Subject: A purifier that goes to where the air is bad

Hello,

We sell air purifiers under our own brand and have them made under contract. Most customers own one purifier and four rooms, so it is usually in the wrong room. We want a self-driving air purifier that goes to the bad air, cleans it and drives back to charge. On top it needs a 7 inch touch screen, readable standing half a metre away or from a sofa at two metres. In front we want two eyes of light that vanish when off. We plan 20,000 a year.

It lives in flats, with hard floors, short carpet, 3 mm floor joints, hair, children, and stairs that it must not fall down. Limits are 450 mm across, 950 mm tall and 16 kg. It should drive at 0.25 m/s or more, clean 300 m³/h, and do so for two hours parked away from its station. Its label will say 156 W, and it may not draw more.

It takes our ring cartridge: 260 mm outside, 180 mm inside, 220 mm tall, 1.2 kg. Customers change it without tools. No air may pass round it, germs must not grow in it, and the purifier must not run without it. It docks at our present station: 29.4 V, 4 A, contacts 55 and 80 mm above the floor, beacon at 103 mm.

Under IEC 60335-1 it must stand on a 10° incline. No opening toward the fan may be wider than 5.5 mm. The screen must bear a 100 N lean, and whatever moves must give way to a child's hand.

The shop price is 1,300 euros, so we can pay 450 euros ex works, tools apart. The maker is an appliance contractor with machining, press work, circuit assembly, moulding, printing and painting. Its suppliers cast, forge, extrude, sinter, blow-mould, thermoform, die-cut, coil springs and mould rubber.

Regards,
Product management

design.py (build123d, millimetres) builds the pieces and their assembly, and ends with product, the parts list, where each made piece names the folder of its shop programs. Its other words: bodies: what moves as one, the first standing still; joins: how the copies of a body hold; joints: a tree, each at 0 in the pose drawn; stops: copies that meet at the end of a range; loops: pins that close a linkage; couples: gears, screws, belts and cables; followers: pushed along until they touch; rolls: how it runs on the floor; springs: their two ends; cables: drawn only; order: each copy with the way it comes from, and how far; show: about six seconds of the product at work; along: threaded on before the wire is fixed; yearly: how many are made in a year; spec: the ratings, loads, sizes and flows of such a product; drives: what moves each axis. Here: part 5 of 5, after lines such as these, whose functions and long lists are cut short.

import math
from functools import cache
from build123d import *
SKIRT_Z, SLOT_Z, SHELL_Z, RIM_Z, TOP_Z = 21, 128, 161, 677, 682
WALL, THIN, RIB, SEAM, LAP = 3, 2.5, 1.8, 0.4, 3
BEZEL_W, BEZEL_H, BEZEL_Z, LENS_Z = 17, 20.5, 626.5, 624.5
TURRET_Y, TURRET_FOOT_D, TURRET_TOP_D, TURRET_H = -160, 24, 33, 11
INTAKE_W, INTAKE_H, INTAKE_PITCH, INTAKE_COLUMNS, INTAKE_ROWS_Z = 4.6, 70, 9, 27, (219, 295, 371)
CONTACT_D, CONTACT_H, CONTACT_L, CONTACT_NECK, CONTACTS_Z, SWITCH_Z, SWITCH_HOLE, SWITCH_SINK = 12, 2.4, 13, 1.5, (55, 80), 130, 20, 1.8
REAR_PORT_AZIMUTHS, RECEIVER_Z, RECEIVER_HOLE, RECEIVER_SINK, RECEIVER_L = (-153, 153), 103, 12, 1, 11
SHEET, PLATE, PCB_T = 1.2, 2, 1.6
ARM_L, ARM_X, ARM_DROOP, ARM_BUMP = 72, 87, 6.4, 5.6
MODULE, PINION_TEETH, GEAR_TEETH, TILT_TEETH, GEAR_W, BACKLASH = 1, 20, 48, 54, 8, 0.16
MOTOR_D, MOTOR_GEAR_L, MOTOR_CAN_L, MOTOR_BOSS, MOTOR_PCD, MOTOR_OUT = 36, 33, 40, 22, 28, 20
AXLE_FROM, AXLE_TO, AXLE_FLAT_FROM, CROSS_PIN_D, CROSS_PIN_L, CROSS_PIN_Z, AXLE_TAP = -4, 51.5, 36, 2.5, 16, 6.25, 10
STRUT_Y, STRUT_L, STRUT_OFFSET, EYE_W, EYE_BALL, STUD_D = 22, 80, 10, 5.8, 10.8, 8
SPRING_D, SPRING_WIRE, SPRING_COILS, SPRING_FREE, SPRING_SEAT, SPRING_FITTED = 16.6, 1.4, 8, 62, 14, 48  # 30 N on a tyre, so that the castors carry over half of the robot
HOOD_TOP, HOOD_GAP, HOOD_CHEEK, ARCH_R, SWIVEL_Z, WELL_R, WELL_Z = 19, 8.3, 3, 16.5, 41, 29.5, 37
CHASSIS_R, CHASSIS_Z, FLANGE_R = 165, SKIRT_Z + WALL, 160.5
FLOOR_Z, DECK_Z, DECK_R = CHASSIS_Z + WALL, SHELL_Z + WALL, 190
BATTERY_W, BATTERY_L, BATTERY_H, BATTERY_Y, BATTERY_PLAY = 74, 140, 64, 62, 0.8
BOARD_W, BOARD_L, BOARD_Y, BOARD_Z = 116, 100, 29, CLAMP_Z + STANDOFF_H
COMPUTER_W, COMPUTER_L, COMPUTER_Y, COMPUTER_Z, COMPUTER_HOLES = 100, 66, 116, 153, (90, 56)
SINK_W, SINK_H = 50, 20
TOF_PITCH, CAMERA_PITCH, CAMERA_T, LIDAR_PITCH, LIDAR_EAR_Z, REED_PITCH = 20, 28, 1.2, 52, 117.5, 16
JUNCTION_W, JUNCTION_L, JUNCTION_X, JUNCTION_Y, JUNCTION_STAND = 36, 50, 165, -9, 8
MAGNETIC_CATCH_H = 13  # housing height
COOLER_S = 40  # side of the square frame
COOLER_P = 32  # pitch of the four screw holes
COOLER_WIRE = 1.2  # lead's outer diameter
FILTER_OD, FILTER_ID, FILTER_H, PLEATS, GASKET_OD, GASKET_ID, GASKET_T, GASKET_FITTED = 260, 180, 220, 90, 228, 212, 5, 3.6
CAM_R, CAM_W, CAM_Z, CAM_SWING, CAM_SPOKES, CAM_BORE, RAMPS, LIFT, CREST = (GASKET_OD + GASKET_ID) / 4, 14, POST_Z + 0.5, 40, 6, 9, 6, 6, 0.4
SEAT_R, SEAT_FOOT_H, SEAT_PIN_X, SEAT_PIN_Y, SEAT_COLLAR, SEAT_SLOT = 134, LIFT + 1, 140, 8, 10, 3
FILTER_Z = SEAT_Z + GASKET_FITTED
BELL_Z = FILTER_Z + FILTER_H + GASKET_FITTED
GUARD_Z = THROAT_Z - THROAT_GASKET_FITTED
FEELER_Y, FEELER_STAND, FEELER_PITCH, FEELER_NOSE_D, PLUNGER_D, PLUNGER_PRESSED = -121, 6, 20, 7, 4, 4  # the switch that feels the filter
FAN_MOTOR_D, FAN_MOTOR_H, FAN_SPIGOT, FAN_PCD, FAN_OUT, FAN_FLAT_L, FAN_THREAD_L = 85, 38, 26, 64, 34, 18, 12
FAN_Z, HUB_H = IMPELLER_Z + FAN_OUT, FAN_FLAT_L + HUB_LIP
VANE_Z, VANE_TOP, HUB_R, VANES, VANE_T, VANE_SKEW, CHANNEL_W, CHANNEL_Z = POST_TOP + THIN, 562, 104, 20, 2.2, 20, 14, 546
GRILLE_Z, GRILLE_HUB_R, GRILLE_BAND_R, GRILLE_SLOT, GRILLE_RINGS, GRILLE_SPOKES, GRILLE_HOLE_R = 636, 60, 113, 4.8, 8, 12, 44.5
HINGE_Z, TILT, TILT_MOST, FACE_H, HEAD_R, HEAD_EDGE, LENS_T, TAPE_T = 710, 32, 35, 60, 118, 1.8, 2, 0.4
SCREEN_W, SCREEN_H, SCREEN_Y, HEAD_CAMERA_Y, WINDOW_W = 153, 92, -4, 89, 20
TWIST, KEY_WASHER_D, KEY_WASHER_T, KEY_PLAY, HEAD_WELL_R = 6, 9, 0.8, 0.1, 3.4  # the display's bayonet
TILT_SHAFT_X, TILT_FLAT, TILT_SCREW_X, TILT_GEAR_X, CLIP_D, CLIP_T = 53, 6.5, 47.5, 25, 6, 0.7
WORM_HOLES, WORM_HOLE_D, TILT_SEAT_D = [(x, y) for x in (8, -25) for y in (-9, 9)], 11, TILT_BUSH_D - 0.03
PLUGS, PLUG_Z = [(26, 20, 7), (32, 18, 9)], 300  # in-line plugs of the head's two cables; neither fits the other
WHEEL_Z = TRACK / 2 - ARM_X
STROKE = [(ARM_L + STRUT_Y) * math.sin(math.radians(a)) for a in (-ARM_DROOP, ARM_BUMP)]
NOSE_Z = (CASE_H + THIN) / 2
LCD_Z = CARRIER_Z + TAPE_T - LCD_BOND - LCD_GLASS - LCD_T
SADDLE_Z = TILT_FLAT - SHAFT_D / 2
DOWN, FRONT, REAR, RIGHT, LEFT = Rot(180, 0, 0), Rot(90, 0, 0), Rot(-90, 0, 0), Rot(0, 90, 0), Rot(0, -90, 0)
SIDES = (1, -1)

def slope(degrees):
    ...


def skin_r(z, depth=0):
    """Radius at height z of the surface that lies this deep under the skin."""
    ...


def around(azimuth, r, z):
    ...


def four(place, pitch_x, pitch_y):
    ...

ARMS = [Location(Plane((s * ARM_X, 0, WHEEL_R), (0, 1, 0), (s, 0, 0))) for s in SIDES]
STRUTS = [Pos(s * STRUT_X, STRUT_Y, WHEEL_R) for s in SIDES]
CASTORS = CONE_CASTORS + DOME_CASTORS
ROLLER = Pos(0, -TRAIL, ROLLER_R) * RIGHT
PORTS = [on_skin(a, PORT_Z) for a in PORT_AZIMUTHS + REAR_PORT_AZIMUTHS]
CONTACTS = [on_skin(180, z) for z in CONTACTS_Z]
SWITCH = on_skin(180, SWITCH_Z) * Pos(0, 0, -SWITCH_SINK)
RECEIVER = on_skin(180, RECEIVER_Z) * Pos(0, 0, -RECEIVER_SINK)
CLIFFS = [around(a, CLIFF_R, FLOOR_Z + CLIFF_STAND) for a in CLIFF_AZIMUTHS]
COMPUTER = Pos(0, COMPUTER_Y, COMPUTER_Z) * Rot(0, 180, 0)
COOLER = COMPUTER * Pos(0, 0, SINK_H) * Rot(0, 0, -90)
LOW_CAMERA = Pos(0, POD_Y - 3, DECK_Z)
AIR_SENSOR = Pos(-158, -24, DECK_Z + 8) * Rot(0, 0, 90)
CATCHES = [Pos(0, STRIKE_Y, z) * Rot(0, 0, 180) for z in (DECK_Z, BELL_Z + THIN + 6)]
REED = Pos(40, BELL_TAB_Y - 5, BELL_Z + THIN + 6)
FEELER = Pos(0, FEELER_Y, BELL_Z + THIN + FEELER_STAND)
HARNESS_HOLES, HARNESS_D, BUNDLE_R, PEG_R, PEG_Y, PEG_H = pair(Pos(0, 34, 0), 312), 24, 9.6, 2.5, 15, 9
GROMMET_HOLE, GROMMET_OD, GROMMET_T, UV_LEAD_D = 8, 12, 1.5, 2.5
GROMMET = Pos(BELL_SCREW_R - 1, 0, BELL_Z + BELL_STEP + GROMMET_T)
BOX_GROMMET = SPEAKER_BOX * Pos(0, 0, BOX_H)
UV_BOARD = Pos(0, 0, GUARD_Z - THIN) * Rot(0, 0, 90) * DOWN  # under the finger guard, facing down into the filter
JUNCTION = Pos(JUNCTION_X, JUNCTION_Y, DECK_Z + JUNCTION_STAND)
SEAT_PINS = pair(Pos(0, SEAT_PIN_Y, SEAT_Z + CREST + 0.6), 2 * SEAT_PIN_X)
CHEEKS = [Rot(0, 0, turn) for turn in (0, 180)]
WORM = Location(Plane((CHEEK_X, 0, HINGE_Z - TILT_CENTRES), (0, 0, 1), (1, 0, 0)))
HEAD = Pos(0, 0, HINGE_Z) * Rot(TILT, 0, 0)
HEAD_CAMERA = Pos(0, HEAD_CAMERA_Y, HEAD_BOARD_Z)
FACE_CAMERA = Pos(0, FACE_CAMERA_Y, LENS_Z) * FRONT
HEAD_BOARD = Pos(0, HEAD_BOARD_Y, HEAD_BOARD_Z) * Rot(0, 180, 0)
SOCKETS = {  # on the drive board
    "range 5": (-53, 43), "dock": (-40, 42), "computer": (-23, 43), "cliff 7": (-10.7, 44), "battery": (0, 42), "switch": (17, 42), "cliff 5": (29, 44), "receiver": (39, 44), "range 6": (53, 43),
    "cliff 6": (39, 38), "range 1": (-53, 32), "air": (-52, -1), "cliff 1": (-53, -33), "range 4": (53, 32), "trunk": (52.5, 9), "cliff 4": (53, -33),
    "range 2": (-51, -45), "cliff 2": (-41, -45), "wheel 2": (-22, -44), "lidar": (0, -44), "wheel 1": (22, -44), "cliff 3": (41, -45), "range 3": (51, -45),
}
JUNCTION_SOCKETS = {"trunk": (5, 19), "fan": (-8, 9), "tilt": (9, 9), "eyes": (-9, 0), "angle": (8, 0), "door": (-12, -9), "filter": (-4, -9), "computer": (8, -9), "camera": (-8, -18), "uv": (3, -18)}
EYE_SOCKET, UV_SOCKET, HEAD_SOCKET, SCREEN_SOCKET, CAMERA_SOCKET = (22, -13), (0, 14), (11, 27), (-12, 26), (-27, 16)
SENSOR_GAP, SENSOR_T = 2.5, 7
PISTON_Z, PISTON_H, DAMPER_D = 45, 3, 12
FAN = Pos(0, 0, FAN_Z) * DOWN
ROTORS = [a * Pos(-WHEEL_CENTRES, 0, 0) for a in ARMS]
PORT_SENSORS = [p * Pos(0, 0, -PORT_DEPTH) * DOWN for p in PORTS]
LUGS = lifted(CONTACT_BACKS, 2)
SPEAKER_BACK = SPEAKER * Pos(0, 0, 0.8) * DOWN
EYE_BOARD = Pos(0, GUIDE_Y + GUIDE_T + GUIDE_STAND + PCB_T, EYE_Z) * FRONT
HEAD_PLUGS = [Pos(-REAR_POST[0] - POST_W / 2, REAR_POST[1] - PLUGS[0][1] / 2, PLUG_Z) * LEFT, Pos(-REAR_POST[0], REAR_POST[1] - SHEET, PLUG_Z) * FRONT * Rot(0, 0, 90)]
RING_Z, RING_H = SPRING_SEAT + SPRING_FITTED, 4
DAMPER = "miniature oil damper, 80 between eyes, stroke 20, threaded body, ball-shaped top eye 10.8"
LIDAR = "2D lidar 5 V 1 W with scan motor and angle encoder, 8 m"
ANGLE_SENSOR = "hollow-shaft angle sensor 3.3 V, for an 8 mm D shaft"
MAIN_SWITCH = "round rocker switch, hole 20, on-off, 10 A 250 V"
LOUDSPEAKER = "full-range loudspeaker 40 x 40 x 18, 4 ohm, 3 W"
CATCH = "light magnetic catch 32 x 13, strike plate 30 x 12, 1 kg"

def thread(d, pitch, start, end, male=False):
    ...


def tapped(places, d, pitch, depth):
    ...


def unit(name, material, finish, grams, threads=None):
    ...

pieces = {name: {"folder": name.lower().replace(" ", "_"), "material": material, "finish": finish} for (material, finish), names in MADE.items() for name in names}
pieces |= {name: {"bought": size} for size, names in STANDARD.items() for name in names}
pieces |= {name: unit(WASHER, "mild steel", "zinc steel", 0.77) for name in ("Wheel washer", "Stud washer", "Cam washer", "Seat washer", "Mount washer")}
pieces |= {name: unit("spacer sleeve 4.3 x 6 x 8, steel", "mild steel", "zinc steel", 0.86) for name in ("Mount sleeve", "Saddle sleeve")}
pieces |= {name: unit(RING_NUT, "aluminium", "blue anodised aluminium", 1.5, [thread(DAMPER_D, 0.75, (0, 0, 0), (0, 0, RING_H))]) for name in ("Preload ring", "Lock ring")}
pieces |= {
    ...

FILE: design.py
    "Angle sensor": unit(ANGLE_SENSOR, "PBT", "black plastic", 9, tapped([Pos(x, y, PLATE) * DOWN for x, y in WORM_HOLES[:2]], 3, 0.5, 6)),
    "Angle sensor rotor": unit(ANGLE_SENSOR, "acetal", "white plastic", 1),
    "Damper body": unit(DAMPER, "aluminium", "blue anodised aluminium", 12, [thread(DAMPER_D, 0.75, (0, 0, RING_Z - 10), (0, 0, STRUT_L - 9), male=True)]),
    "Damper rod": unit(DAMPER, "steel", "steel", 8),
    "Lidar": unit(LIDAR, "PC-ABS", "black plastic", 38),
    "Lidar turret": unit(LIDAR, "PC", "#2e2e30 plastic", 10),
    "Battery": unit("lithium-ion battery pack 7S3P 25.2 V 9 Ah, with protection board and thermistor", "cells in PC-ABS V0", "blue plastic", 1250),
    "Filter": unit("ring filter cartridge 260 x 180 x 220, mesh, HEPA H13 and carbon", "pleated media and carbon", "white", 1200),
    "Computer": unit("single-board computer 12 V 10 W with AI engine, LVDS output, Wi-Fi, Bluetooth and heat sink, 100 x 66", "FR4 and aluminium", "aluminium", 130, tapped(four(Pos(0, 0, SINK_H), COOLER_P, COOLER_P), 3, 0.5, 8)),
    "Screen": unit("7 inch LCD module 5 V 2 W, LVDS, with capacitive touch panel and its I2C controller, 165 x 104", "glass and steel", "#202024 plastic", 135),
    "Camera": unit("camera module 5 V with time-of-flight sensor, 34 x 16", "FR4 and glass", "black plastic", 6),
    "Lower camera": unit("wide-angle camera module 5 V in angled holder", "PC and glass", "black plastic", 7),
    "Cliff sensor": unit("infrared cliff sensor module 3.3 V 20 mA, open-collector output, 1 ms, head at 30 degrees, 26 x 8", "FR4", "black plastic", 2),
    "Range sensor": unit("multi-zone time-of-flight module 3.3 V 95 mA, 26 x 13", "FR4", "black plastic", 2),
    "Dock receiver": unit("twin infrared sensor module 3.3 V, 38 kHz receiver for a docking beacon, for a 12 mm hole with a flat", "PC", "black plastic", 2),
    "Air sensor": unit("air quality sensor module 5 V, dust, VOC, NOx, humidity and temperature, 52 x 43 x 22", "ABS and steel", "green plastic", 40),
    "Loudspeaker": unit(LOUDSPEAKER, "zinc steel", "zinc steel", 27),
    "Loudspeaker magnet": unit(LOUDSPEAKER, "hard ferrite", "black ferrite", 16),
    "Loudspeaker cone": unit(LOUDSPEAKER, "paper", "black paper", 0.8) | {"flexible": True},
    "Loudspeaker tags": unit(LOUDSPEAKER, "tinned brass on fibre board", "tin", 0.38),
    "Door catch": unit(CATCH, "abs", "black plastic", 2),
    "Catch magnet": unit(CATCH, "ferrite magnet between mild steel poles", "zinc steel", 5.5),
    "Strike plate": unit(CATCH, "mild steel", "zinc steel", 3.2),
    "Door switch": unit("reed switch 10 W, flanged", "PA6", "white plastic", 2),
    "Main switch": unit(MAIN_SWITCH, "pa6", "black plastic", 4.1),
    "Rocker": unit(MAIN_SWITCH, "pc", "black plastic", 1.6),
}
pieces["Axle"]["threads"] = tapped([Pos(0, 0, AXLE_TO)], 4, 0.7, AXLE_TAP)
pieces["Tilt shaft"]["threads"] = tapped([Pos(SADDLE_Z, 0, s * TILT_SCREW_X) * RIGHT for s in SIDES], 4, 0.7, TILT_FLAT)
pieces["Charging contact"]["threads"] = [thread(4, 0.7, (0, 0, -CONTACT_NECK), (0, 0, -CONTACT_L), male=True)]


def nth(name, k, each=1):
    """The copies of a piece that belong to the k-th of several like units."""
    return [f"{name}-{k * each + i + 1}" for i in range(each)]


def some(name, count=1):
    return nth(name, 0, count)


def way(place, length=1):
    return [round(length * v, 4) + 0.0 for v in Plane(place).z_dir]


def spot(place):
    return [round(v, 2) + 0.0 for v in place.position]


def put(copies, direction=None, travel=30):
    return {"put": copies} | ({"from": list(direction), "travel": travel} if direction else {})


def group(name, *steps):
    return {"group": name, "steps": list(steps)}


X, Y, Z, NX, NY, NZ = (1, 0, 0), (0, 1, 0), (0, 0, 1), (-1, 0, 0), (0, -1, 0), (0, 0, -1)
HANDS = ("left", "right")  # as the robot sees them
HOODS = some("Cone hood", 2) + some("Dome hood", 3)
FACE_UP = way(HEAD)

bodies = {
    "frame": ["Chassis-1"],
    "head": ["Tilt shaft-1", "Tilt gear-1", "Tolerance ring-1", "Angle sensor rotor-1", "Head bowl-1", "Head carrier-1", "Head board-1", "Screen-1", "Lens tape-1", "Head lens-1", "Camera-2"]
    + some("Shaft clip", 2) + some("Saddle sleeve", 2) + some("Saddle washer", 2) + some("Saddle screw", 2) + some("Head board screw", 2) + nth("Camera screw", 1, 2)
    + some("Carrier screw", 2) + some("Keyhole washer", 2) + some("Keyhole screw", 2) + some("Screen pad", 2),
    "tilt rotor": ["Tilt motor shaft-1", "Tilt pinion-1"],
    "fan": ["Fan shaft-1", "Impeller hub-1", "Impeller-1", "Impeller washer-1", "Impeller nut-1"],
    "turret": ["Lidar turret-1"],
    "door": ["Filter door-1", "Door magnet-1"] + some("Strike plate", 2) + some("Strike screw", 4),
    "cam": ["Filter cam-1"],
    "seat": ["Filter seat-1"],
    "filter": ["Filter-1"] + some("Filter gasket", 2),
    "rocker": ["Rocker-1"],
    "cooler": ["Cooler rotor-1"],
    "plunger": ["Filter plunger-1"],
}
joints = [
    {"name": "head tilt", "type": "hinge", "on": "frame", "moves": "head", "at": [0, 0, HINGE_Z], "axis": X, "range": [-TILT, TILT_MOST - TILT]},
    {"name": "tilt rotor", "type": "hinge", "on": "frame", "moves": "tilt rotor", "at": spot(WORM), "axis": X},
    {"name": "fan", "type": "hinge", "on": "frame", "moves": "fan", "at": [0, 0, FAN_Z], "axis": NZ},
    {"name": "lidar scan", "type": "hinge", "on": "frame", "moves": "turret", "at": [0, TURRET_Y, SLOT_Z], "axis": Z},
    {"name": "door", "type": "slide", "on": "frame", "moves": "door", "at": spot(CATCHES[0]), "axis": Y, "range": [0, 360], "loose": True, "holds_by": ["Strike plate-1", "Catch magnet-1"]},
    {"name": "filter cam", "type": "hinge", "on": "frame", "moves": "cam", "at": [0, 0, CAM_Z + THIN / 2], "axis": Z, "range": [0, CAM_SWING], "holds_by": ["Filter cam-1", "Filter seat-1"]},
    {"name": "seat lift", "type": "slide", "on": "frame", "moves": "seat", "at": spot(SEAT_PINS[0] * Pos(0, 0, -SEAT_COLLAR / 2)), "axis": Z, "range": [-LIFT, CREST + 0.1]},
    {"name": "filter", "type": "slide", "on": "seat", "moves": "filter", "at": [0, 0, FILTER_Z], "axis": Y, "range": [0, 330], "loose": True, "after": {"door": 360, "filter cam": CAM_SWING}},
    {"name": "main switch", "type": "hinge", "on": "frame", "moves": "rocker", "at": spot(SWITCH), "axis": X, "range": [0, 20], "holds_by": ["Rocker-1", "Main switch-1"]},
    {"name": "cooler", "type": "hinge", "on": "frame", "moves": "cooler", "at": spot(COOLER), "axis": Z},
    {"name": "filter switch", "type": "slide", "on": "frame", "moves": "plunger", "at": spot(FEELER), "axis": Z, "range": [-PLUNGER_PRESSED, 1]},
]
for k, place in enumerate(CATCHES):  # each magnet floats in its housing, and settles on the strike
    bodies[f"magnet {k + 1}"] = nth("Catch magnet", k)
    joints.append({"name": f"magnet {k + 1}", "type": "slide", "on": "frame", "moves": f"magnet {k + 1}", "at": spot(place * Pos(0, 0, MAGNETIC_CATCH_H / 2)), "axis": NY, "range": [0, 0.6]})
couples = [{"follows": "tilt rotor", "drive": "head tilt", "ratio": -TILT_TEETH / PINION_TEETH, "between": ["Tilt pinion-1", "Tilt gear-1"]}]
drives = [
    {"joint": "head tilt", "by": ["Tilt gearbox-1", "Tilt motor shaft-1"], "rated": 1, "peak": 1, "speed": 22},  # motor and gears give 2.4 N m; the tolerance ring passes 1
    {"joint": "fan", "by": ["Fan motor-1", "Fan shaft-1"], "rated": 0.22, "peak": 0.3, "speed": 12000},
    {"joint": "lidar scan", "by": ["Lidar-1", "Lidar turret-1"], "rated": 0.002, "peak": 0.005, "speed": 2160},
]
joins = [
    ["Face panel-1", "Front shell-1", "glue"], ["Camera bezel-1", "Face panel-1", "glue"], ["Head lens-1", "Lens tape-1", "glue"], ["Lens tape-1", "Head carrier-1", "glue"], ["Screen-1", "Head lens-1", "glue"],
    ["Throat gasket-1", "Inlet bell-1", "glue"], ["Battery pad-1", "Battery clamp-1", "glue"],
    ["Speaker gasket-1", "Deck-1", "glue"], *[[p, "Head carrier-1", "glue"] for p in some("Screen pad", 2)],
    ["Grommet-1", "Inlet bell-1", "snap"], ["Grommet-2", "Speaker box-1", "snap"], ["Dock receiver-1", "Skirt-1", "glue"], ["Impeller-1", "Impeller hub-1", "overmould"],
    *[[p, "Filter-1", "glue"] for p in some("Filter gasket", 2)],  # they are renewed with the cartridge
    *[[p, "Post-4", "glue"] for p in ("Head plug-1", "Screen plug-1")],
    ["Tolerance ring-1", "Tilt shaft-1", "press"], ["Tilt gear-1", "Tolerance ring-1", "press"],  # a slip clutch, which holds like a press fit up to its torque
    ["Door magnet-1", "Filter door-1", "glue"], ["Main switch-1", "Skirt-1", "snap"], ["Tilt pinion-1", "Tilt motor shaft-1", "glue"],
    *[[p, "Skirt-1", "glue"] for p in some("Sensor port", len(PORTS))],
    *[[p, "Battery clamp-1", "press"] for p in some("Standoff", 4) + some("Clamp nut", 4)],
    *[[p, "Bridge-1", "press"] for p in some("Bridge nut", 8)],
    *[[p, f"{on}-{k + 1}", "press"] for nut, on in (("Fork nut", "Pivot fork"), ("Cheek nut", "Tilt cheek")) for k in range(2) for p in nth(nut, k, 2)],
    *[[f"{nut}-{k + 1}", f"Post-{k + 1}", "press"] for nut in ("Post foot nut", "Post head nut", "Brace nut") for k in range(4)],
    *[[p, f"Post-{3 + k % 2}", "press"] for k, p in enumerate(some("Rear shell nut", 4))],
    *[[p, "Head bowl-1", "press"] for p in some("Saddle sleeve", 2)],
    *[[p, on, "tie"] for k, on in enumerate(("Deck-1", "Vane ring-1")) for p in nth("Cable tie", k, 2)],
    *[[b, c, "press"] for b, c in zip(some("Tilt bush", 2), some("Tilt cheek", 2))],
]
loops, springs, wheels = [], [], []
stops = [{"joint": "filter cam", "at": end, "between": ["Filter cam-1", "Deck-1"]} for end in (0, CAM_SWING)]
order = [put(["Chassis-1"])]

for k, (hood, place) in enumerate(zip(HOODS, CASTORS)):
    n, castor, roller = k + 1, f"castor {k + 1}", f"roller {k + 1}"
    bodies[castor] = [hood, f"Roller pin-{n}", f"Swivel inner ring-{n}", f"Swivel spacer-{n}", f"Swivel washer-{n}", f"Swivel screw-{n}"]
    bodies[roller] = [f"Roller core-{n}", f"Roller tread-{n}"]
    joints.append({"name": castor, "type": "hinge", "on": "frame", "moves": castor, "at": spot(place * Pos(0, 0, SWIVEL_Z)), "axis": Z})
    joints.append({"name": roller, "type": "hinge", "on": castor, "moves": roller, "at": spot(place * ROLLER), "axis": X})
    joins += [[f"Roller tread-{n}", f"Roller core-{n}", "overmould"], [f"Roller pin-{n}", hood, "press"], [f"Swivel outer ring-{n}", "Chassis-1", "press"]]
    wheels.append([roller, f"Roller tread-{n}"])
    order += [
        put([f"Swivel outer ring-{n}", f"Swivel inner ring-{n}"], NZ),
        group(castor, put([hood]), group(roller, put([f"Roller core-{n}"]), put([f"Roller tread-{n}"], X)), put([f"@{roller}"], NZ), put([f"Roller pin-{n}"], X, 45)),
        put([f"@{castor}"], NZ, 40),
    ]
order += [
    put(some("Swivel spacer", 5), Z), put(some("Swivel washer", 5), Z), put(some("Swivel screw", 5), Z), put(some("Cliff sensor", len(CLIFFS)), Z), put(some("Cliff sensor screw", 2 * len(CLIFFS)), Z),
    group("board shelf", put(["Battery clamp-1"]), put(some("Clamp nut", 4), Z), put(some("Standoff", 4), NZ), put(["Battery pad-1"], NZ, 70)),
    put(["@board shelf"], Z, 80), put(some("Clamp screw", 4), NZ),
    group("bridge", put(["Bridge-1"]), put(some("Bridge nut", 4), Z), put(nth("Bridge nut", 1, 4), NZ)), put(["@bridge"], Z, 100), put(some("Bridge screw", 4), NZ),
]

for k, (hand, arm) in enumerate(zip(HANDS, ARMS)):
    n, out, inward = k + 1, way(arm), way(arm, -1)
    outer_rings, inner_rings, bushes = nth("Axle outer ring", k, 2), nth("Axle inner ring", k, 2), nth("Pivot bush", k, 2)
    bodies[f"{hand} arm"] = [f"{p}-{n}" for p in ("Gear case", "Gear lid", "Wheel motor", "Stud washer", "Stud screw")] + nth("Lid screw", k, 4) + nth("Wheel motor screw", k, 4) + outer_rings + bushes
    bodies[f"{hand} wheel"] = [f"{p}-{n}" for p in ("Axle", "Wheel gear", "Cross pin", "Wheel hub", "Tyre", "Wheel washer", "Wheel screw")] + inner_rings
    bodies[f"{hand} rotor"] = [f"Wheel motor shaft-{n}", f"Wheel pinion-{n}"]
    bodies[f"{hand} damper"] = [f"Damper body-{n}", f"Preload ring-{n}", f"Lock ring-{n}", f"Strut spring-{n}"]
    bodies[f"{hand} rod"] = [f"Damper rod-{n}"]
    joints += [
        {"name": f"{hand} suspension", "type": "hinge", "on": "frame", "moves": f"{hand} arm", "at": spot(arm * Pos(-ARM_L, 0, NOSE_Z)), "axis": X, "range": [-ARM_DROOP, ARM_BUMP], "lifted": True},
        {"name": f"{hand} wheel", "type": "hinge", "on": f"{hand} arm", "moves": f"{hand} wheel", "at": spot(arm * Pos(0, 0, WHEEL_Z)), "axis": X},
        {"name": f"{hand} rotor", "type": "hinge", "on": f"{hand} arm", "moves": f"{hand} rotor", "at": spot(ROTORS[k]), "axis": X},
        {"name": f"{hand} damper", "type": "hinge", "on": "frame", "moves": f"{hand} damper", "at": spot(STRUTS[k] * Pos(0, 0, STRUT_L)), "axis": X},
        {"name": f"{hand} rod", "type": "slide", "on": f"{hand} damper", "moves": f"{hand} rod", "at": spot(STRUTS[k] * Pos(0, 0, PISTON_Z)), "axis": Z, "range": [round(v, 1) for v in STROKE]},
    ]
    loops.append({"between": [f"{hand} rod", f"{hand} arm"], "at": spot(STRUTS[k]), "axis": X})
    springs.append({"copy": f"Strut spring-{n}", "from": [f"{hand} rod", spot(STRUTS[k] * Pos(0, 0, SPRING_SEAT))], "to": [f"{hand} damper", spot(STRUTS[k] * Pos(0, 0, RING_Z))]})
    stops += [{"joint": f"{hand} suspension", "at": end, "between": [f"Damper rod-{n}", f"Damper body-{n}"]} for end in (-ARM_DROOP, ARM_BUMP)]
    couples.append({"follows": f"{hand} rotor", "drive": f"{hand} wheel", "ratio": -GEAR_TEETH / PINION_TEETH, "between": [f"Wheel pinion-{n}", f"Wheel gear-{n}"]})
    drives.append({"joint": f"{hand} wheel", "by": [f"Wheel motor-{n}", f"Wheel motor shaft-{n}"], "rated": 2, "peak": 3, "speed": 350})
    joins += [[f"Tyre-{n}", f"Wheel hub-{n}", "overmould"], [f"Wheel pinion-{n}", f"Wheel motor shaft-{n}", "glue"], [f"Cross pin-{n}", f"Axle-{n}", "press"], [f"Wheel hub-{n}", f"Axle-{n}", "press"]]
    joins += [[outer_rings[0], f"Gear case-{n}", "press"], [outer_rings[1], f"Gear lid-{n}", "press"], *[[b, f"Gear case-{n}", "press"] for b in bushes]]
    wheels.append([f"{hand} wheel", f"Tyre-{n}"])
    order += [
        group(
            f"{hand} module",
            put([f"Gear case-{n}"]), put([outer_rings[0], inner_rings[0]], out), put(bushes[:1], out), put(bushes[1:], inward),
            put([f"Wheel motor-{n}", f"Wheel motor shaft-{n}"], inward, 40), put(nth("Wheel motor screw", k, 4), out), put([f"Wheel pinion-{n}"], out),
            group(f"{hand} axle", put([f"Axle-{n}"]), put([f"Cross pin-{n}"], Z), put([f"Wheel gear-{n}"], out, 60)), put([f"@{hand} axle"], out, 40),
            group(f"{hand} lid", put([f"Gear lid-{n}"]), put([outer_rings[1], inner_rings[1]], inward)), put([f"@{hand} lid"], out, 40), put(nth("Lid screw", k, 4), out),
            group(f"{hand} wheel", put([f"Wheel hub-{n}"]), put([f"Tyre-{n}"], out, 40)), put([f"@{hand} wheel"], out), put([f"Wheel washer-{n}"], out), put([f"Wheel screw-{n}"], out),
            group(f"{hand} fork", put([f"Pivot fork-{n}"]), put(nth("Fork nut", k, 2), Z, 40)), put([f"@{hand} fork"], NZ, 45),
            put([f"Pivot screw-{n}"], out, 45), put([f"Pivot washer-{n}"], inward, 15), put([f"Pivot nut-{n}"], inward, 15),
            group(f"{hand} strut", put([f"Damper body-{n}", f"Damper rod-{n}"]), put([f"Strut spring-{n}"], Z, 80), put([f"Preload ring-{n}"], Z), put([f"Lock ring-{n}"], Z)),
            put([f"@{hand} strut"], inward, 20), put([f"Stud washer-{n}"], inward, 15), put([f"Stud screw-{n}"], inward, 15),
        ),
        put([f"@{hand} module"], Z, 150), put(nth("Fork screw", k, 2), NZ),
        put([f"Strut spacer-{n}"], Z, 40), put([f"Strut washer-{n}"], Z, 40), put([f"Strut screw-{n}"], out), put([f"Strut nut-{n}"], inward, 15),
    ]

order += [{"put": ["Drive board-1"], "path": [[0, 0, 4], [0, 160, 0]]}, put(some("Drive board screw", 4), Z, 70), put(["Skirt-1"], NZ, 170), put(some("Skirt screw", 4), NZ)]
for k, place in enumerate(PORTS):
    inward = way(place, -1)
    order += [
        group(f"port {k + 1}", put(nth("Sensor port", k)), put(nth("Range sensor", k), inward), put(nth("Range sensor screw", k, 2), inward)),
        put([f"@port {k + 1}"], way(place)),
    ]
for k, place in enumerate(CONTACTS):
    order += [put(nth("Charging contact", k), way(place), 20), *(put(nth(name, k), way(place, -1), 12) for name in ("Contact nut", "Ring terminal", "Terminal nut"))]
for k in range(4):
    shell_nuts = [put(some("Rear shell nut", 4)[k - 2 :: 2], NY)] if k >= 2 else []
    order.append(group(f"post {k + 1}", put(nth("Post", k)), put(nth("Post foot nut", k), Z), put(nth("Post head nut", k), NZ), put(nth("Brace nut", k), (NX, X)[k % 2], 8), *shell_nuts))
order += [
    put(["Main switch-1", "Rocker-1"], way(SWITCH)), put(["Dock receiver-1"], way(RECEIVER)),
    group(
        "deck",
        put(["Deck-1"]), *(put([f"@post {k + 1}"], Z) for k in range(4)), put(some("Post foot screw", 4), NZ), put(["Computer-1"], NZ), put(some("Computer screw", 4), NZ),
        put(["Cooler frame-1", "Cooler rotor-1", "Cooler leads-1"], NZ), put(some("Cooler screw", 4), NZ),
        put(["Head plug-1"], NX, 15), put(["Screen plug-1"], NY, 25), put(["Lower camera-1", "Air sensor-1", "Junction board-1", "Speaker gasket-1"], Z), put(["Door catch-1", "Catch magnet-1"], Z),
        put(["Loudspeaker-1", "Loudspeaker magnet-1", "Loudspeaker cone-1", "Loudspeaker tags-1"], Z), group("speaker box", put(["Speaker box-1"]), put(["Grommet-2"], Z)), put(["@speaker box"], Z),
        put(some("Lower camera screw", 2) + some("Loudspeaker screw", 4) + some("Air sensor screw", 2) + some("Catch screw", 2) + some("Junction board screw", 2), Z),
        group("tray", put(["Slot tray-1"]), put(["Lidar-1", "Lidar turret-1"], NZ), put(some("Lidar screw", 2), NZ)), put(["@tray"], NZ), put(some("Tray screw", 4), NZ),
    ),
    # The base's leads are plugged into the drive board while it lies open; those of computer and lidar have loops that let the deck be held 100 up.
    put(["@deck"], Z, 80), put(some("Pillar screw", 2) + some("Deck screw", 4), Z),
    put(["Filter cam-1"], Z, 380), put(["Cam washer-1"], Z), put(["Cam screw-1"], Z),
    put(["Filter seat-1"], Z, 380), put(some("Seat washer", 2), Z), put(some("Seat screw", 2), Z),
    put(["Brace-1"], X), put(["Brace-2"], NX), put(some("Brace screw", 4)[::2], X), put(some("Brace screw", 4)[1::2], NX),
    # Until the shells go on, the junction board and the head's two plugs are open from the side; after that they are reached through the door.
    group(
        "casing",
        put(["Inlet bell-1"]), put(["Door catch-2", "Catch magnet-2"], Z), put(["Door switch-1", "Throat gasket-1"], Z), put(["Filter switch-1", "Filter plunger-1"], Z),
        put(nth("Catch screw", 1, 2) + some("Door switch screw", 2) + some("Filter switch screw", 2), Z),
        put(["Grommet-1"], Z), put(["UV board-1"], NZ), put(some("UV board screw", 2), NZ), put(["Fan casing-1"], Z), put(some("Bell screw", 4), NZ),
    ),
    put(["@casing"], Z, 130),
    group(
        "fan",
        put(["Vane ring-1"]), put(some("Fan mount", 4), Z), put(nth("Fan mount", 1, 4), NZ), put(some("Mount sleeve", 4), Z),
        put(["Fan motor-1", "Fan shaft-1"], Z, 110), put(some("Mount washer", 4), NZ), put(some("Fan motor screw", 4), NZ),
        group("impeller", put(["Impeller hub-1"]), put(["Impeller-1"], Z, 60)),
        put(["@impeller"], NZ, 50), put(["Impeller washer-1"], NZ), put(["Impeller nut-1"], NZ),
    ),
    put(["@fan"], Z, 100), put(some("Post head screw", 4), Z), {"put": some("Cable tie", 4), "in_place": "tied"},
    group(
        "tilt drive",
        put(["Motor cover-1"]),
        group(
            "tilt frame",
            put(["Tilt cheek-1"]), put(some("Cheek nut", 2), Z), put(["Tilt bush-1"], X),
            put(["Tilt gearbox-1", "Tilt motor-1", "Tilt motor tags-1", "Tilt motor shaft-1"], NX), put(some("Tilt motor screw", 4), X), put(["Tilt pinion-1"], X),
            put(some("Cheek stay", 4), NX), put(some("Stay screw", 4), X),
            group(
                "sensor cheek",
                put(["Tilt cheek-2"]), put(nth("Cheek nut", 1, 2), Z), put(["Tilt bush-2"], NX),
                put(["Angle sensor-1", "Angle sensor rotor-1"], NX), put(some("Angle sensor screw", 2), X),
            ),
            put(["@sensor cheek"], NX), put(nth("Stay screw", 1, 4), NX),
        ),
        put(["@tilt frame"], Z, 50), put(some("Cheek screw", 4), NZ),
        put(["Tilt shaft-1"], X, 110), put(some("Shaft clip", 2), way(HEAD, -1), 8),
        group("clutch", put(["Tilt gear-1"]), put(["Tolerance ring-1"], X)), put(["@clutch"], X, 40),
    ),
    put(["@tilt drive"], Z, 40), put(some("Cover screw", 4), Z), put(["Outlet duct-1"], Z, 170), put(some("Duct screw", 4), Z),
    group(
        "front",
        put(["Front shell-1"]),
        group("face", put(["Face panel-1"]), put(["Camera bezel-1"], Y)), put(["@face"], NY, 40),
        put(["Camera-1"], Y), put(some("Camera screw", 2), Y), put(["Light guide-1"], Y, 40), put(["Eye board-1"], Y), put(some("Eye board screw", 2), Y),
    ),
    put(["@front"], NY, 210), put(some("Front shell screw", 4), Y), put(["Rear shell-1"], Y, 210), put(some("Rear shell screw", 4), Y, 70),
    put(["Top rim-1"], Z, 100), put(["Outlet grille-1"], Z, 100), put(some("Rim screw", 4), Z),
    {"put": ["Neck half-1"], "path": [[0, -35, 0], [0, 0, 100]]}, {"put": ["Neck half-2"], "path": [[0, 35, 0], [0, 0, 110]]}, put(some("Neck screw", 4), Z),
    # The bowl goes on open, over the two cables, and is screwed down from inside. The display is plugged on their slack, turned into its bayonet, and locked by two screws from behind.
    group("bowl", put(["Head bowl-1"]), put(some("Saddle sleeve", 2) + some("Keyhole washer", 2), FACE_UP), put(some("Keyhole screw", 2), FACE_UP)),
    put(["@bowl"], FACE_UP, 70), put(some("Saddle washer", 2), FACE_UP, 70), put(some("Saddle screw", 2), FACE_UP, 70),
    group(
        "display",
        put(["Head carrier-1"]), put(["Head board-1", "Camera-2"], way(HEAD, -1)), put(some("Head board screw", 2) + nth("Camera screw", 1, 2), way(HEAD, -1)), put(some("Screen pad", 2), FACE_UP),
        group("lens", put(["Head lens-1"]), put(["Lens tape-1"], way(HEAD, -1)), put(["Screen-1"], way(HEAD, -1))), put(["@lens"], FACE_UP),
    ),
    put(["@display"], FACE_UP, 40) | {"turn": {"at": spot(HEAD), "axis": FACE_UP, "angle": TWIST}}, put(some("Carrier screw", 2), way(HEAD, -1), 40),
    put(["Battery-1"], NZ, 90), put(["Battery cover-1"], NZ), put(some("Battery cover screw", 3), NZ),
    group("cartridge", put(["Filter-1"]), put(["Filter gasket-1"], NZ), put(["Filter gasket-2"], Z)), put(["@cartridge"], Y, 340),
    group("door", put(["Filter door-1"]), put(some("Strike plate", 2) + ["Door magnet-1"], NY), put(some("Strike screw", 4), NY)), put(["@door"], Y, 70),
]


def lead(place, run):
    """Where a cable leaves a socket, and its first bend."""
    return [place.position, (place * Pos(0, 0, run)).position]


def socket(name, top, dx=0):
    x, y = SOCKETS[name]
    return lead(Pos(x + dx, BOARD_Y + y, BOARD_Z + PCB_T), top - BOARD_Z - PCB_T)


def junction(name, top, dx=0):
    x, y = JUNCTION_SOCKETS[name]
    return lead(JUNCTION * Pos(x + dx, y, PCB_T), top - DECK_Z - JUNCTION_STAND - PCB_T)


def plug_end(k, end):
    """Below (-1) or above (1) one of the head's plugs."""
    return lead(HEAD_PLUGS[k] * Pos(end * PLUGS[k][0] / 2, 0, PLUGS[k][2] / 2) * Rot(0, 90 * end, 0), 18)


def computer_socket(side, row, run, dy=0):
    return lead(COMPUTER * Pos(-side * (COMPUTER_W / 2 - 6), 13 * row + dy, 7), run)


def riser(side, dx, dy, z0, z1):
    """Up through the deck, beside the filter."""
    x, y, _ = HARNESS_HOLES[SIDES.index(side)].position
    return [(x + side * dx, y + dy, z) for z in (z0, z1)]


def circling(r, z, *azimuths):
    return [around(a, r, z).position for a in azimuths]


def in_head(*points):
    return [(HEAD * Pos(p)).position for p in points]


def cable(d, colour, way, end, first="frame", last="frame", moving=2):
    """Straight runs with round bends, from a socket along the way into the socket at the end."""
    points = [Vector(p) for p in way + end[::-1]]
    runs = [b - a for a, b in zip(points, points[1:])]
    turns = [0] + [slope(u.get_angle(v) / 2) for u, v in zip(runs, runs[1:])] + [0]
    stations = [(0, points[0], runs[0])]
    for k in range(1, len(points) - 1):
        radius = min(5 * d, *(0.95 * runs[j].length / (turns[j] + turns[j + 1]) for j in (k - 1, k)))
        stations += [(k, points[k] + run.normalized() * (s * radius * turns[k]), run) for s, run in ((-1, runs[k - 1]), (1, runs[k]))]
    stations.append((len(points) - 1, points[-1], runs[-1]))
    body = lambda k: last if k >= len(points) - moving else first
    return {"d": d, "finish": f"{colour} rubber", "through": [[body(k), [round(v, 2) for v in p], [round(v, 3) for v in run.normalized()]] for k, p, run in stations]}


def tof_socket(place, run):
    return lead(place * Pos(0, 0, PCB_T + 3.5), run)


VANE_WAY_Z = CHANNEL_Z + 6

# Rails. Battery, 25.2 V, 10 A: pack -> fuse F1 -> main switch -> drive board.
#   Dock, 29.4 V, 4 A from the station's charger: contacts -> fuse F2 -> shunt -> switch Q1 -> two diodes -> pack. U1 reads the contacts, the charging current (U2) and the pack's thermistor;
#   it closes Q1 once it has docked, and opens it when the pack is hot, cold or full, when the main switch is off, and before it leaves.
#   System, 25.2 to 29 V, 4 A: two diodes from the main switch and two from F2, ahead of the shunt. On the dock the station carries fan, computer and logic, whether Q1 is open or shut.
#   R29 and R30 take the diodes' reverse current: the contacts are dead off the dock, and U1 reads no battery behind an open main switch.
#   Wheels, 25.2 V, 4 A at stall, from the main switch: relay K1. At a cliff U1 brakes by the drivers' brake lines. On a tilt or watchdog fault, and when switched off, K1 drops and shorts the rail
#   through 1 ohm, so that the windings brake through the drivers' diodes with no supply.
#   Fan, 2.5 A, from the system rail: fuse F3, 3.15 A -> switch Q4, whose gate current runs through the door switch and the filter switch. Ultraviolet board, 0.08 A: from Q4, by a 0.2 A resettable fuse on the junction board.
#   12 V, 3 A (U3, which U1 switches): computer and its fan 1 A, tilt motor 0.64 A at most, K1. 5 V, 3 A (U4): lidar, air sensor, eyes, U5. 3.3 V, 2 A (U5): controller and sensors, 0.8 A.
# Wheel motors (driver and Hall encoder inside), lidar, seven cliff sensors, dock receiver: controller U1, one cable each. Six range sensors, air sensor: I2C switch U7, one cable each.
# By the trunk and the junction board: ultraviolet board, door switch and filter switch to Q4; fan motor (driver inside), angle sensor and eye board to U1, tilt motor to bridge U6.
# Computer: its fan, lower camera, loudspeaker, face camera (by the junction board), screen (LVDS, shielded pairs), head board (microphones, camera, the screen's power, touch and backlight).
# Only leads with the same pins have the same plug.
cables = [
    cable(  # its slack hangs beside the pack, and lets the pack be plugged outside the robot
        5, "red", socket("battery", 120) + [(0, 103, 106), (46, 98, 104), (46, 98, 56), (46, 138, 56), (40, 148, 91.5)],
        lead(Pos(0, BATTERY_Y + BATTERY_L / 2 - 17, CHASSIS_Z + BATTERY_H + 3.5) * REAR, 33),
    ),
    *[cable(2.4, "red", socket("switch", 120 + 2 * s, 2 * s) + [(27 + 2 * s, 92, 120 + 2 * s), (27 + 2 * s, 142, 120 + 2 * s)], lead(SWITCH * Pos(0, 3.5 * s, -22) * DOWN, 12)) for s in SIDES],
    *[cable(2.4, colour, socket("dock", 116, dx) + [(dx - 40, y, 116)], lead(back * Pos(14, 0, 2.1) * RIGHT, run)) for colour, dx, y, run, back in zip(("black", "red"), (-2, 2), (146, 142), (12, 20), LUGS)],
    cable(2.5, "grey", socket("receiver", 112) + [(39, 140, 112)], lead(RECEIVER * Pos(0, 0, -RECEIVER_L) * DOWN, 12)),
    cable(4, "black", socket("computer", 124) + [(-29, 102, 124), (-68, 102, 124), (-68, 132, 121), (-44, 136, 121)], computer_socket(-1, 0, 25)),
    *[cable(COOLER_WIRE - 0.1, colour, lead(COOLER * Pos(s * COOLER_WIRE / 2, -COOLER_S / 2 - 12, COOLER_WIRE / 2) * FRONT, 12), computer_socket(1, 0, 1, -s * COOLER_WIRE / 2)[:1]) for colour, s in zip(("red", "black"), SIDES)],
    *[cable(3.5, "black", socket(f"wheel {k + 1}", 116) + [(s * 23, -ARM_L - 8, 116)], lead(ROTORS[k] * Pos(-MOTOR_D / 2 - 3, 0, 9 - MOTOR_GEAR_L - MOTOR_CAN_L) * LEFT, 20), last=f"{HANDS[k]} arm") for k, s in enumerate(SIDES)],
    cable(3, "grey", socket("lidar", 116) + [(0, -62, 116), (0, -62, 80), (0, -105, 80), (0, -105, LIDAR_EAR_Z - 9)], lead(Pos(0, TURRET_Y + 23, LIDAR_EAR_Z - 9) * REAR, 8)[:1]),
    *[cable(2, "grey", socket(f"range {k + 1}", 114) + [(s * 70, 58, 114), (s * 110, 48, 114), (s * 166, 44, 114), (s * 156, 0, 118)], tof_socket(PORT_SENSORS[k], 8)) for k, s in ((0, -1), (3, 1))],
    *[cable(2, "grey", socket(f"range {k + 1}", 116) + [(s * 51, -70, 116)], tof_socket(PORT_SENSORS[k], 25)) for k, s in ((1, -1), (2, 1))],
    *[cable(2, "grey", socket(f"range {k + 1}", 111), tof_socket(PORT_SENSORS[k], 25)) for k in (4, 5)],
    *[cable(2, "grey", socket(f"cliff {k + 1}", 111) + [(s * 57, -40, 111)], tof_socket(CLIFFS[k], 45)) for k, s in ((0, -1), (3, 1))],
    *[cable(2, "grey", socket(f"cliff {k + 1}", 113) + [(s * 41, -70, 113)], tof_socket(CLIFFS[k], 35)) for k, s in ((1, -1), (2, 1))],
    cable(2, "grey", socket("cliff 5", 109) + [(29, 158, 109), (18, 156, 70)], tof_socket(CLIFFS[4], 14)),
    cable(2, "grey", socket("cliff 6", 118) + [(70, 70, 118)], tof_socket(CLIFFS[5], 55)),
    cable(2, "grey", socket("cliff 7", 107) + [(-12, 88, 107), (-70, 84, 103)], tof_socket(CLIFFS[6], 55)),
    cable(3, "grey", socket("air", 146) + [(-52, 58, 146), (-70, 58, 146), (-105, 50, 146)] + riser(-1, 1, 7, 146, 240), lead(AIR_SENSOR * Pos(18, 0, 46), 22)),

    cable(3, "black", computer_socket(-1, 1, 14) + [(-70, 129, 132), (-92, 44, 140)] + riser(-1, -4, -6, 140, 226) + circling(142, 226, -88, -70, -54) + circling(143, 196, -30), lead(LOW_CAMERA * Pos(0, 7, 1.5) * Rot(-12, 0, 0), 28)),
    *[
        cable(
            UV_LEAD_D / 2, colour,
            computer_socket(1, 1, 10 - s, s) + [(70 + s, 129 + s, 136 + s), (92 + s, 48 + s, 144 + s)] + riser(1, -7, 2 + s, 144 + s, 236 + s) + [(144, -30 + s, 236 + s)]
            + [spot(BOX_GROMMET * Pos(s * UV_LEAD_D / 4, 0, z)) for z in (18 + s, -12)],
            lead(SPEAKER_BACK * Pos(3 * s, -16.8, -9.5) * DOWN, 14),
        )
        for colour, s in zip(("red", "black"), SIDES)
    ],
    cable(6, "black", socket("trunk", 126) + [(52.5, 64, 126), (112, 50, 126)] + riser(1, 3, -3, 126, 214) + [(172, 62, 232), (176, 10, 232)], junction("trunk", 200)[:1]),
    cable(3, "black", computer_socket(1, -1, 14) + [(96, 52, 135)] + riser(1, 0, 6, 135, 250), junction("computer", 250)),
    *[
        cable(
            UV_LEAD_D / 2, colour,
            junction("uv", 240 + s, s) + [(x, y + s * UV_LEAD_D / 4, z) for x, y, z in ((157, -14, 290), (157, 0, GUARD_Z + 8), *(spot(GROMMET * Pos(0, 0, z)) for z in (15, -6.5)), (68, 0, BELL_Z - 1.5))],
            lead(UV_BOARD * Pos(s * UV_LEAD_D / 4, UV_SOCKET[1] + 2.5, PCB_T + 1.6) * REAR, 25),
        )
        for colour, s in zip(("red", "black"), SIDES)
    ],
    cable(2, "white", junction("door", 270) + [(159, -10, 390), (159, -7, 470), (132, 34, 470), (110, 70, 450)], lead(REED * Pos(0, 0, 7), 9)),
    cable(2, "white", junction("filter", 270) + [(157, -24, 456)] + circling(138, 456, 55, 28), lead(FEELER * Pos(0, 0, 14), 10)),
    cable(4, "black", junction("fan", 260) + [(170, 18, 410), (170, 29, 474)] + riser(1, 3, 4, 505, VANE_WAY_Z + 4) + [(159, -4.6, VANE_WAY_Z + 4), (88, -4.6, VANE_WAY_Z + 4)], lead(FAN * Pos(FAN_MOTOR_D / 2 + 4, 0, 12 - FAN_MOTOR_H) * RIGHT, 20)),
    *[cable(1.6, colour, junction("tilt", 270, s) + [(165 + s, 12, 410), (165 + s, 25, 472)] + riser(1, s - 4.5, 3, 505, VANE_WAY_Z - 3) + [(151.5 + s, 1 - s, VANE_WAY_Z - 3), (70, 1 - s, VANE_WAY_Z - 3), (7, -31 * s, VANE_WAY_Z - 3)], lead(WORM * Pos(-66.5, 8.3 * s, -12.5) * Rot(-90 * s, 0, 0), 22.7)) for colour, s in zip(("red", "black"), SIDES)],
    cable(2.5, "grey", junction("angle", 290) + [(163, 10, 430)] + riser(1, -8, -2, 505, VANE_WAY_Z + 3) + [(148, 4, VANE_WAY_Z + 3), (-28, 4, VANE_WAY_Z + 8)], lead(CHEEKS[1] * WORM * Pos(4, 0, PLATE + SENSOR_GAP + SENSOR_T / 2) * LEFT, 50)),
    cable(3.2, "white", junction("eyes", 290) + [(162, 0, 400), (163, 6, 455)] + riser(1, -1, -6, 500, 574) + circling(140, 608, 85, 60, 40), lead(EYE_BOARD * Pos(*EYE_SOCKET, -2.5) * RIGHT, 30)),
    cable(3, "black", junction("camera", 300) + [(168, 0, 410)] + riser(1, 7, -2, 500, 590) + circling(133, LENS_Z, 80, 55, 30), lead(FACE_CAMERA * DOWN * Pos(0, 0, CAMERA_T + 2.5), 12.5)),
    *[cable(4.5, "black", computer_socket(-1, -1, run, dy) + [(-96, 50, 146 - run)] + riser(-1, dx, 0, 146 - run, 215), plug_end(k, -1)) for k, (run, dy, dx) in enumerate(((18, 2.5, 6), (12, -2.5, -1)))],
    cable(
        4.5, "black",
        plug_end(0, 1) + [(-168, 20, 410), (-160, 18, 470)] + riser(-1, 4, -2, 505, VANE_WAY_Z) + [(-160, -3, VANE_WAY_Z), (-70, -3, VANE_WAY_Z), (-8, -31, VANE_WAY_Z), (-8, -31, 604), (-11, -12, 640), (-11, -10, 690), (-3, -9, HINGE_Z + 2)]
        + in_head((-3, -4, 45), (-85, 14, 43), (-85, -22, 42)),
        lead(HEAD * HEAD_BOARD * Pos(*HEAD_SOCKET, PCB_T + 2.3) * REAR, 25), last="head", moving=5,
    ),
    cable(
        4.5, "black",
        plug_end(1, 1) + [(-150, 52, 365), (-163, 8, 385), (-163, 8, 465)] + riser(-1, -3, 2, 505, VANE_WAY_Z) + [(-153, 3, VANE_WAY_Z), (-70, 3, VANE_WAY_Z), (-8, 31, VANE_WAY_Z), (-8, 31, 604), (-11, 12, 640), (-11, 10, 690), (2, 11, HINGE_Z + 4)]
        + in_head((2, 2, 44), (88, -6, 44), (88, SCREEN_Y + 24, 44)),
        lead(HEAD * Pos(12, SCREEN_Y + 24, LCD_Z - 2.4) * RIGHT, 22), last="head", moving=5,
    ),
    cable(0.3, "white", lead(HEAD * HEAD_BOARD * Pos(*SCREEN_SOCKET, PCB_T + 1) * REAR, 14) + in_head((45, -34, 42), (45, -18, 42)), lead(HEAD * Pos(6, SCREEN_Y - 10, LCD_Z - 2) * DOWN, 5), "head", "head"),
    cable(2, "black", lead(HEAD * HEAD_BOARD * Pos(*CAMERA_SOCKET, PCB_T), 10) + in_head((48, -30, 37), (48, 60, 36)), lead(HEAD * HEAD_CAMERA * DOWN * Pos(0, 0, CAMERA_T + 2.5), 9), "head", "head"),
]

product = {
    "name": "Air purifying mobile robot",
    "yearly": 20000,
    "pieces": pieces,
    "bodies": bodies,
    "joins": joins,
    "joints": joints,
    "stops": stops,
    "loops": loops,
    "couples": couples,
    "followers": [
        {"joint": "seat lift", "between": ["Filter seat-1", "Filter cam-1"], "toward": -1},
        {"joint": "filter switch", "between": ["Filter plunger-1", "Filter-1"], "toward": -1},
    ],
    "springs": springs,
    "drives": drives,
    "rolls": {"along": NY, "wheels": wheels},
    "cables": cables,
    "order": order,
    "show": [
        {"move": {"main switch": 20}, "seconds": 0.3},
        {"move": {"roll": 400, "lidar scan": 1440, "head tilt": -TILT}, "seconds": 2},
        {"light": True, "move": {"head tilt": TILT_MOST - TILT, "fan": 720, "lidar scan": 2880}, "seconds": 2},
        {"move": {"fan": 3600, "head tilt": 0, "lidar scan": 3960}, "seconds": 1.5},
        {"move": {"roll": 0, "fan": 5400, "lidar scan": 5400}, "seconds": 2},
    ],
    "spec": {
        "grams": 14000, "size": [405, 405, 823], "volts": 25.2, "watts": 156,
        "flows": [
            {"of": "air", "in": [0, skin_r(INTAKE_ROWS_Z[1], 1), INTAKE_ROWS_Z[1]], "out": [0, FILTER_OD / 2 + 5, INTAKE_ROWS_Z[1]]},
            {"of": "air", "in": [0, 0, FILTER_Z + FILTER_H / 2], "out": [0, GRILLE_BAND_R - GRILLE_SLOT / 2, GRILLE_Z + THIN + 2]},
        ],
    },
}
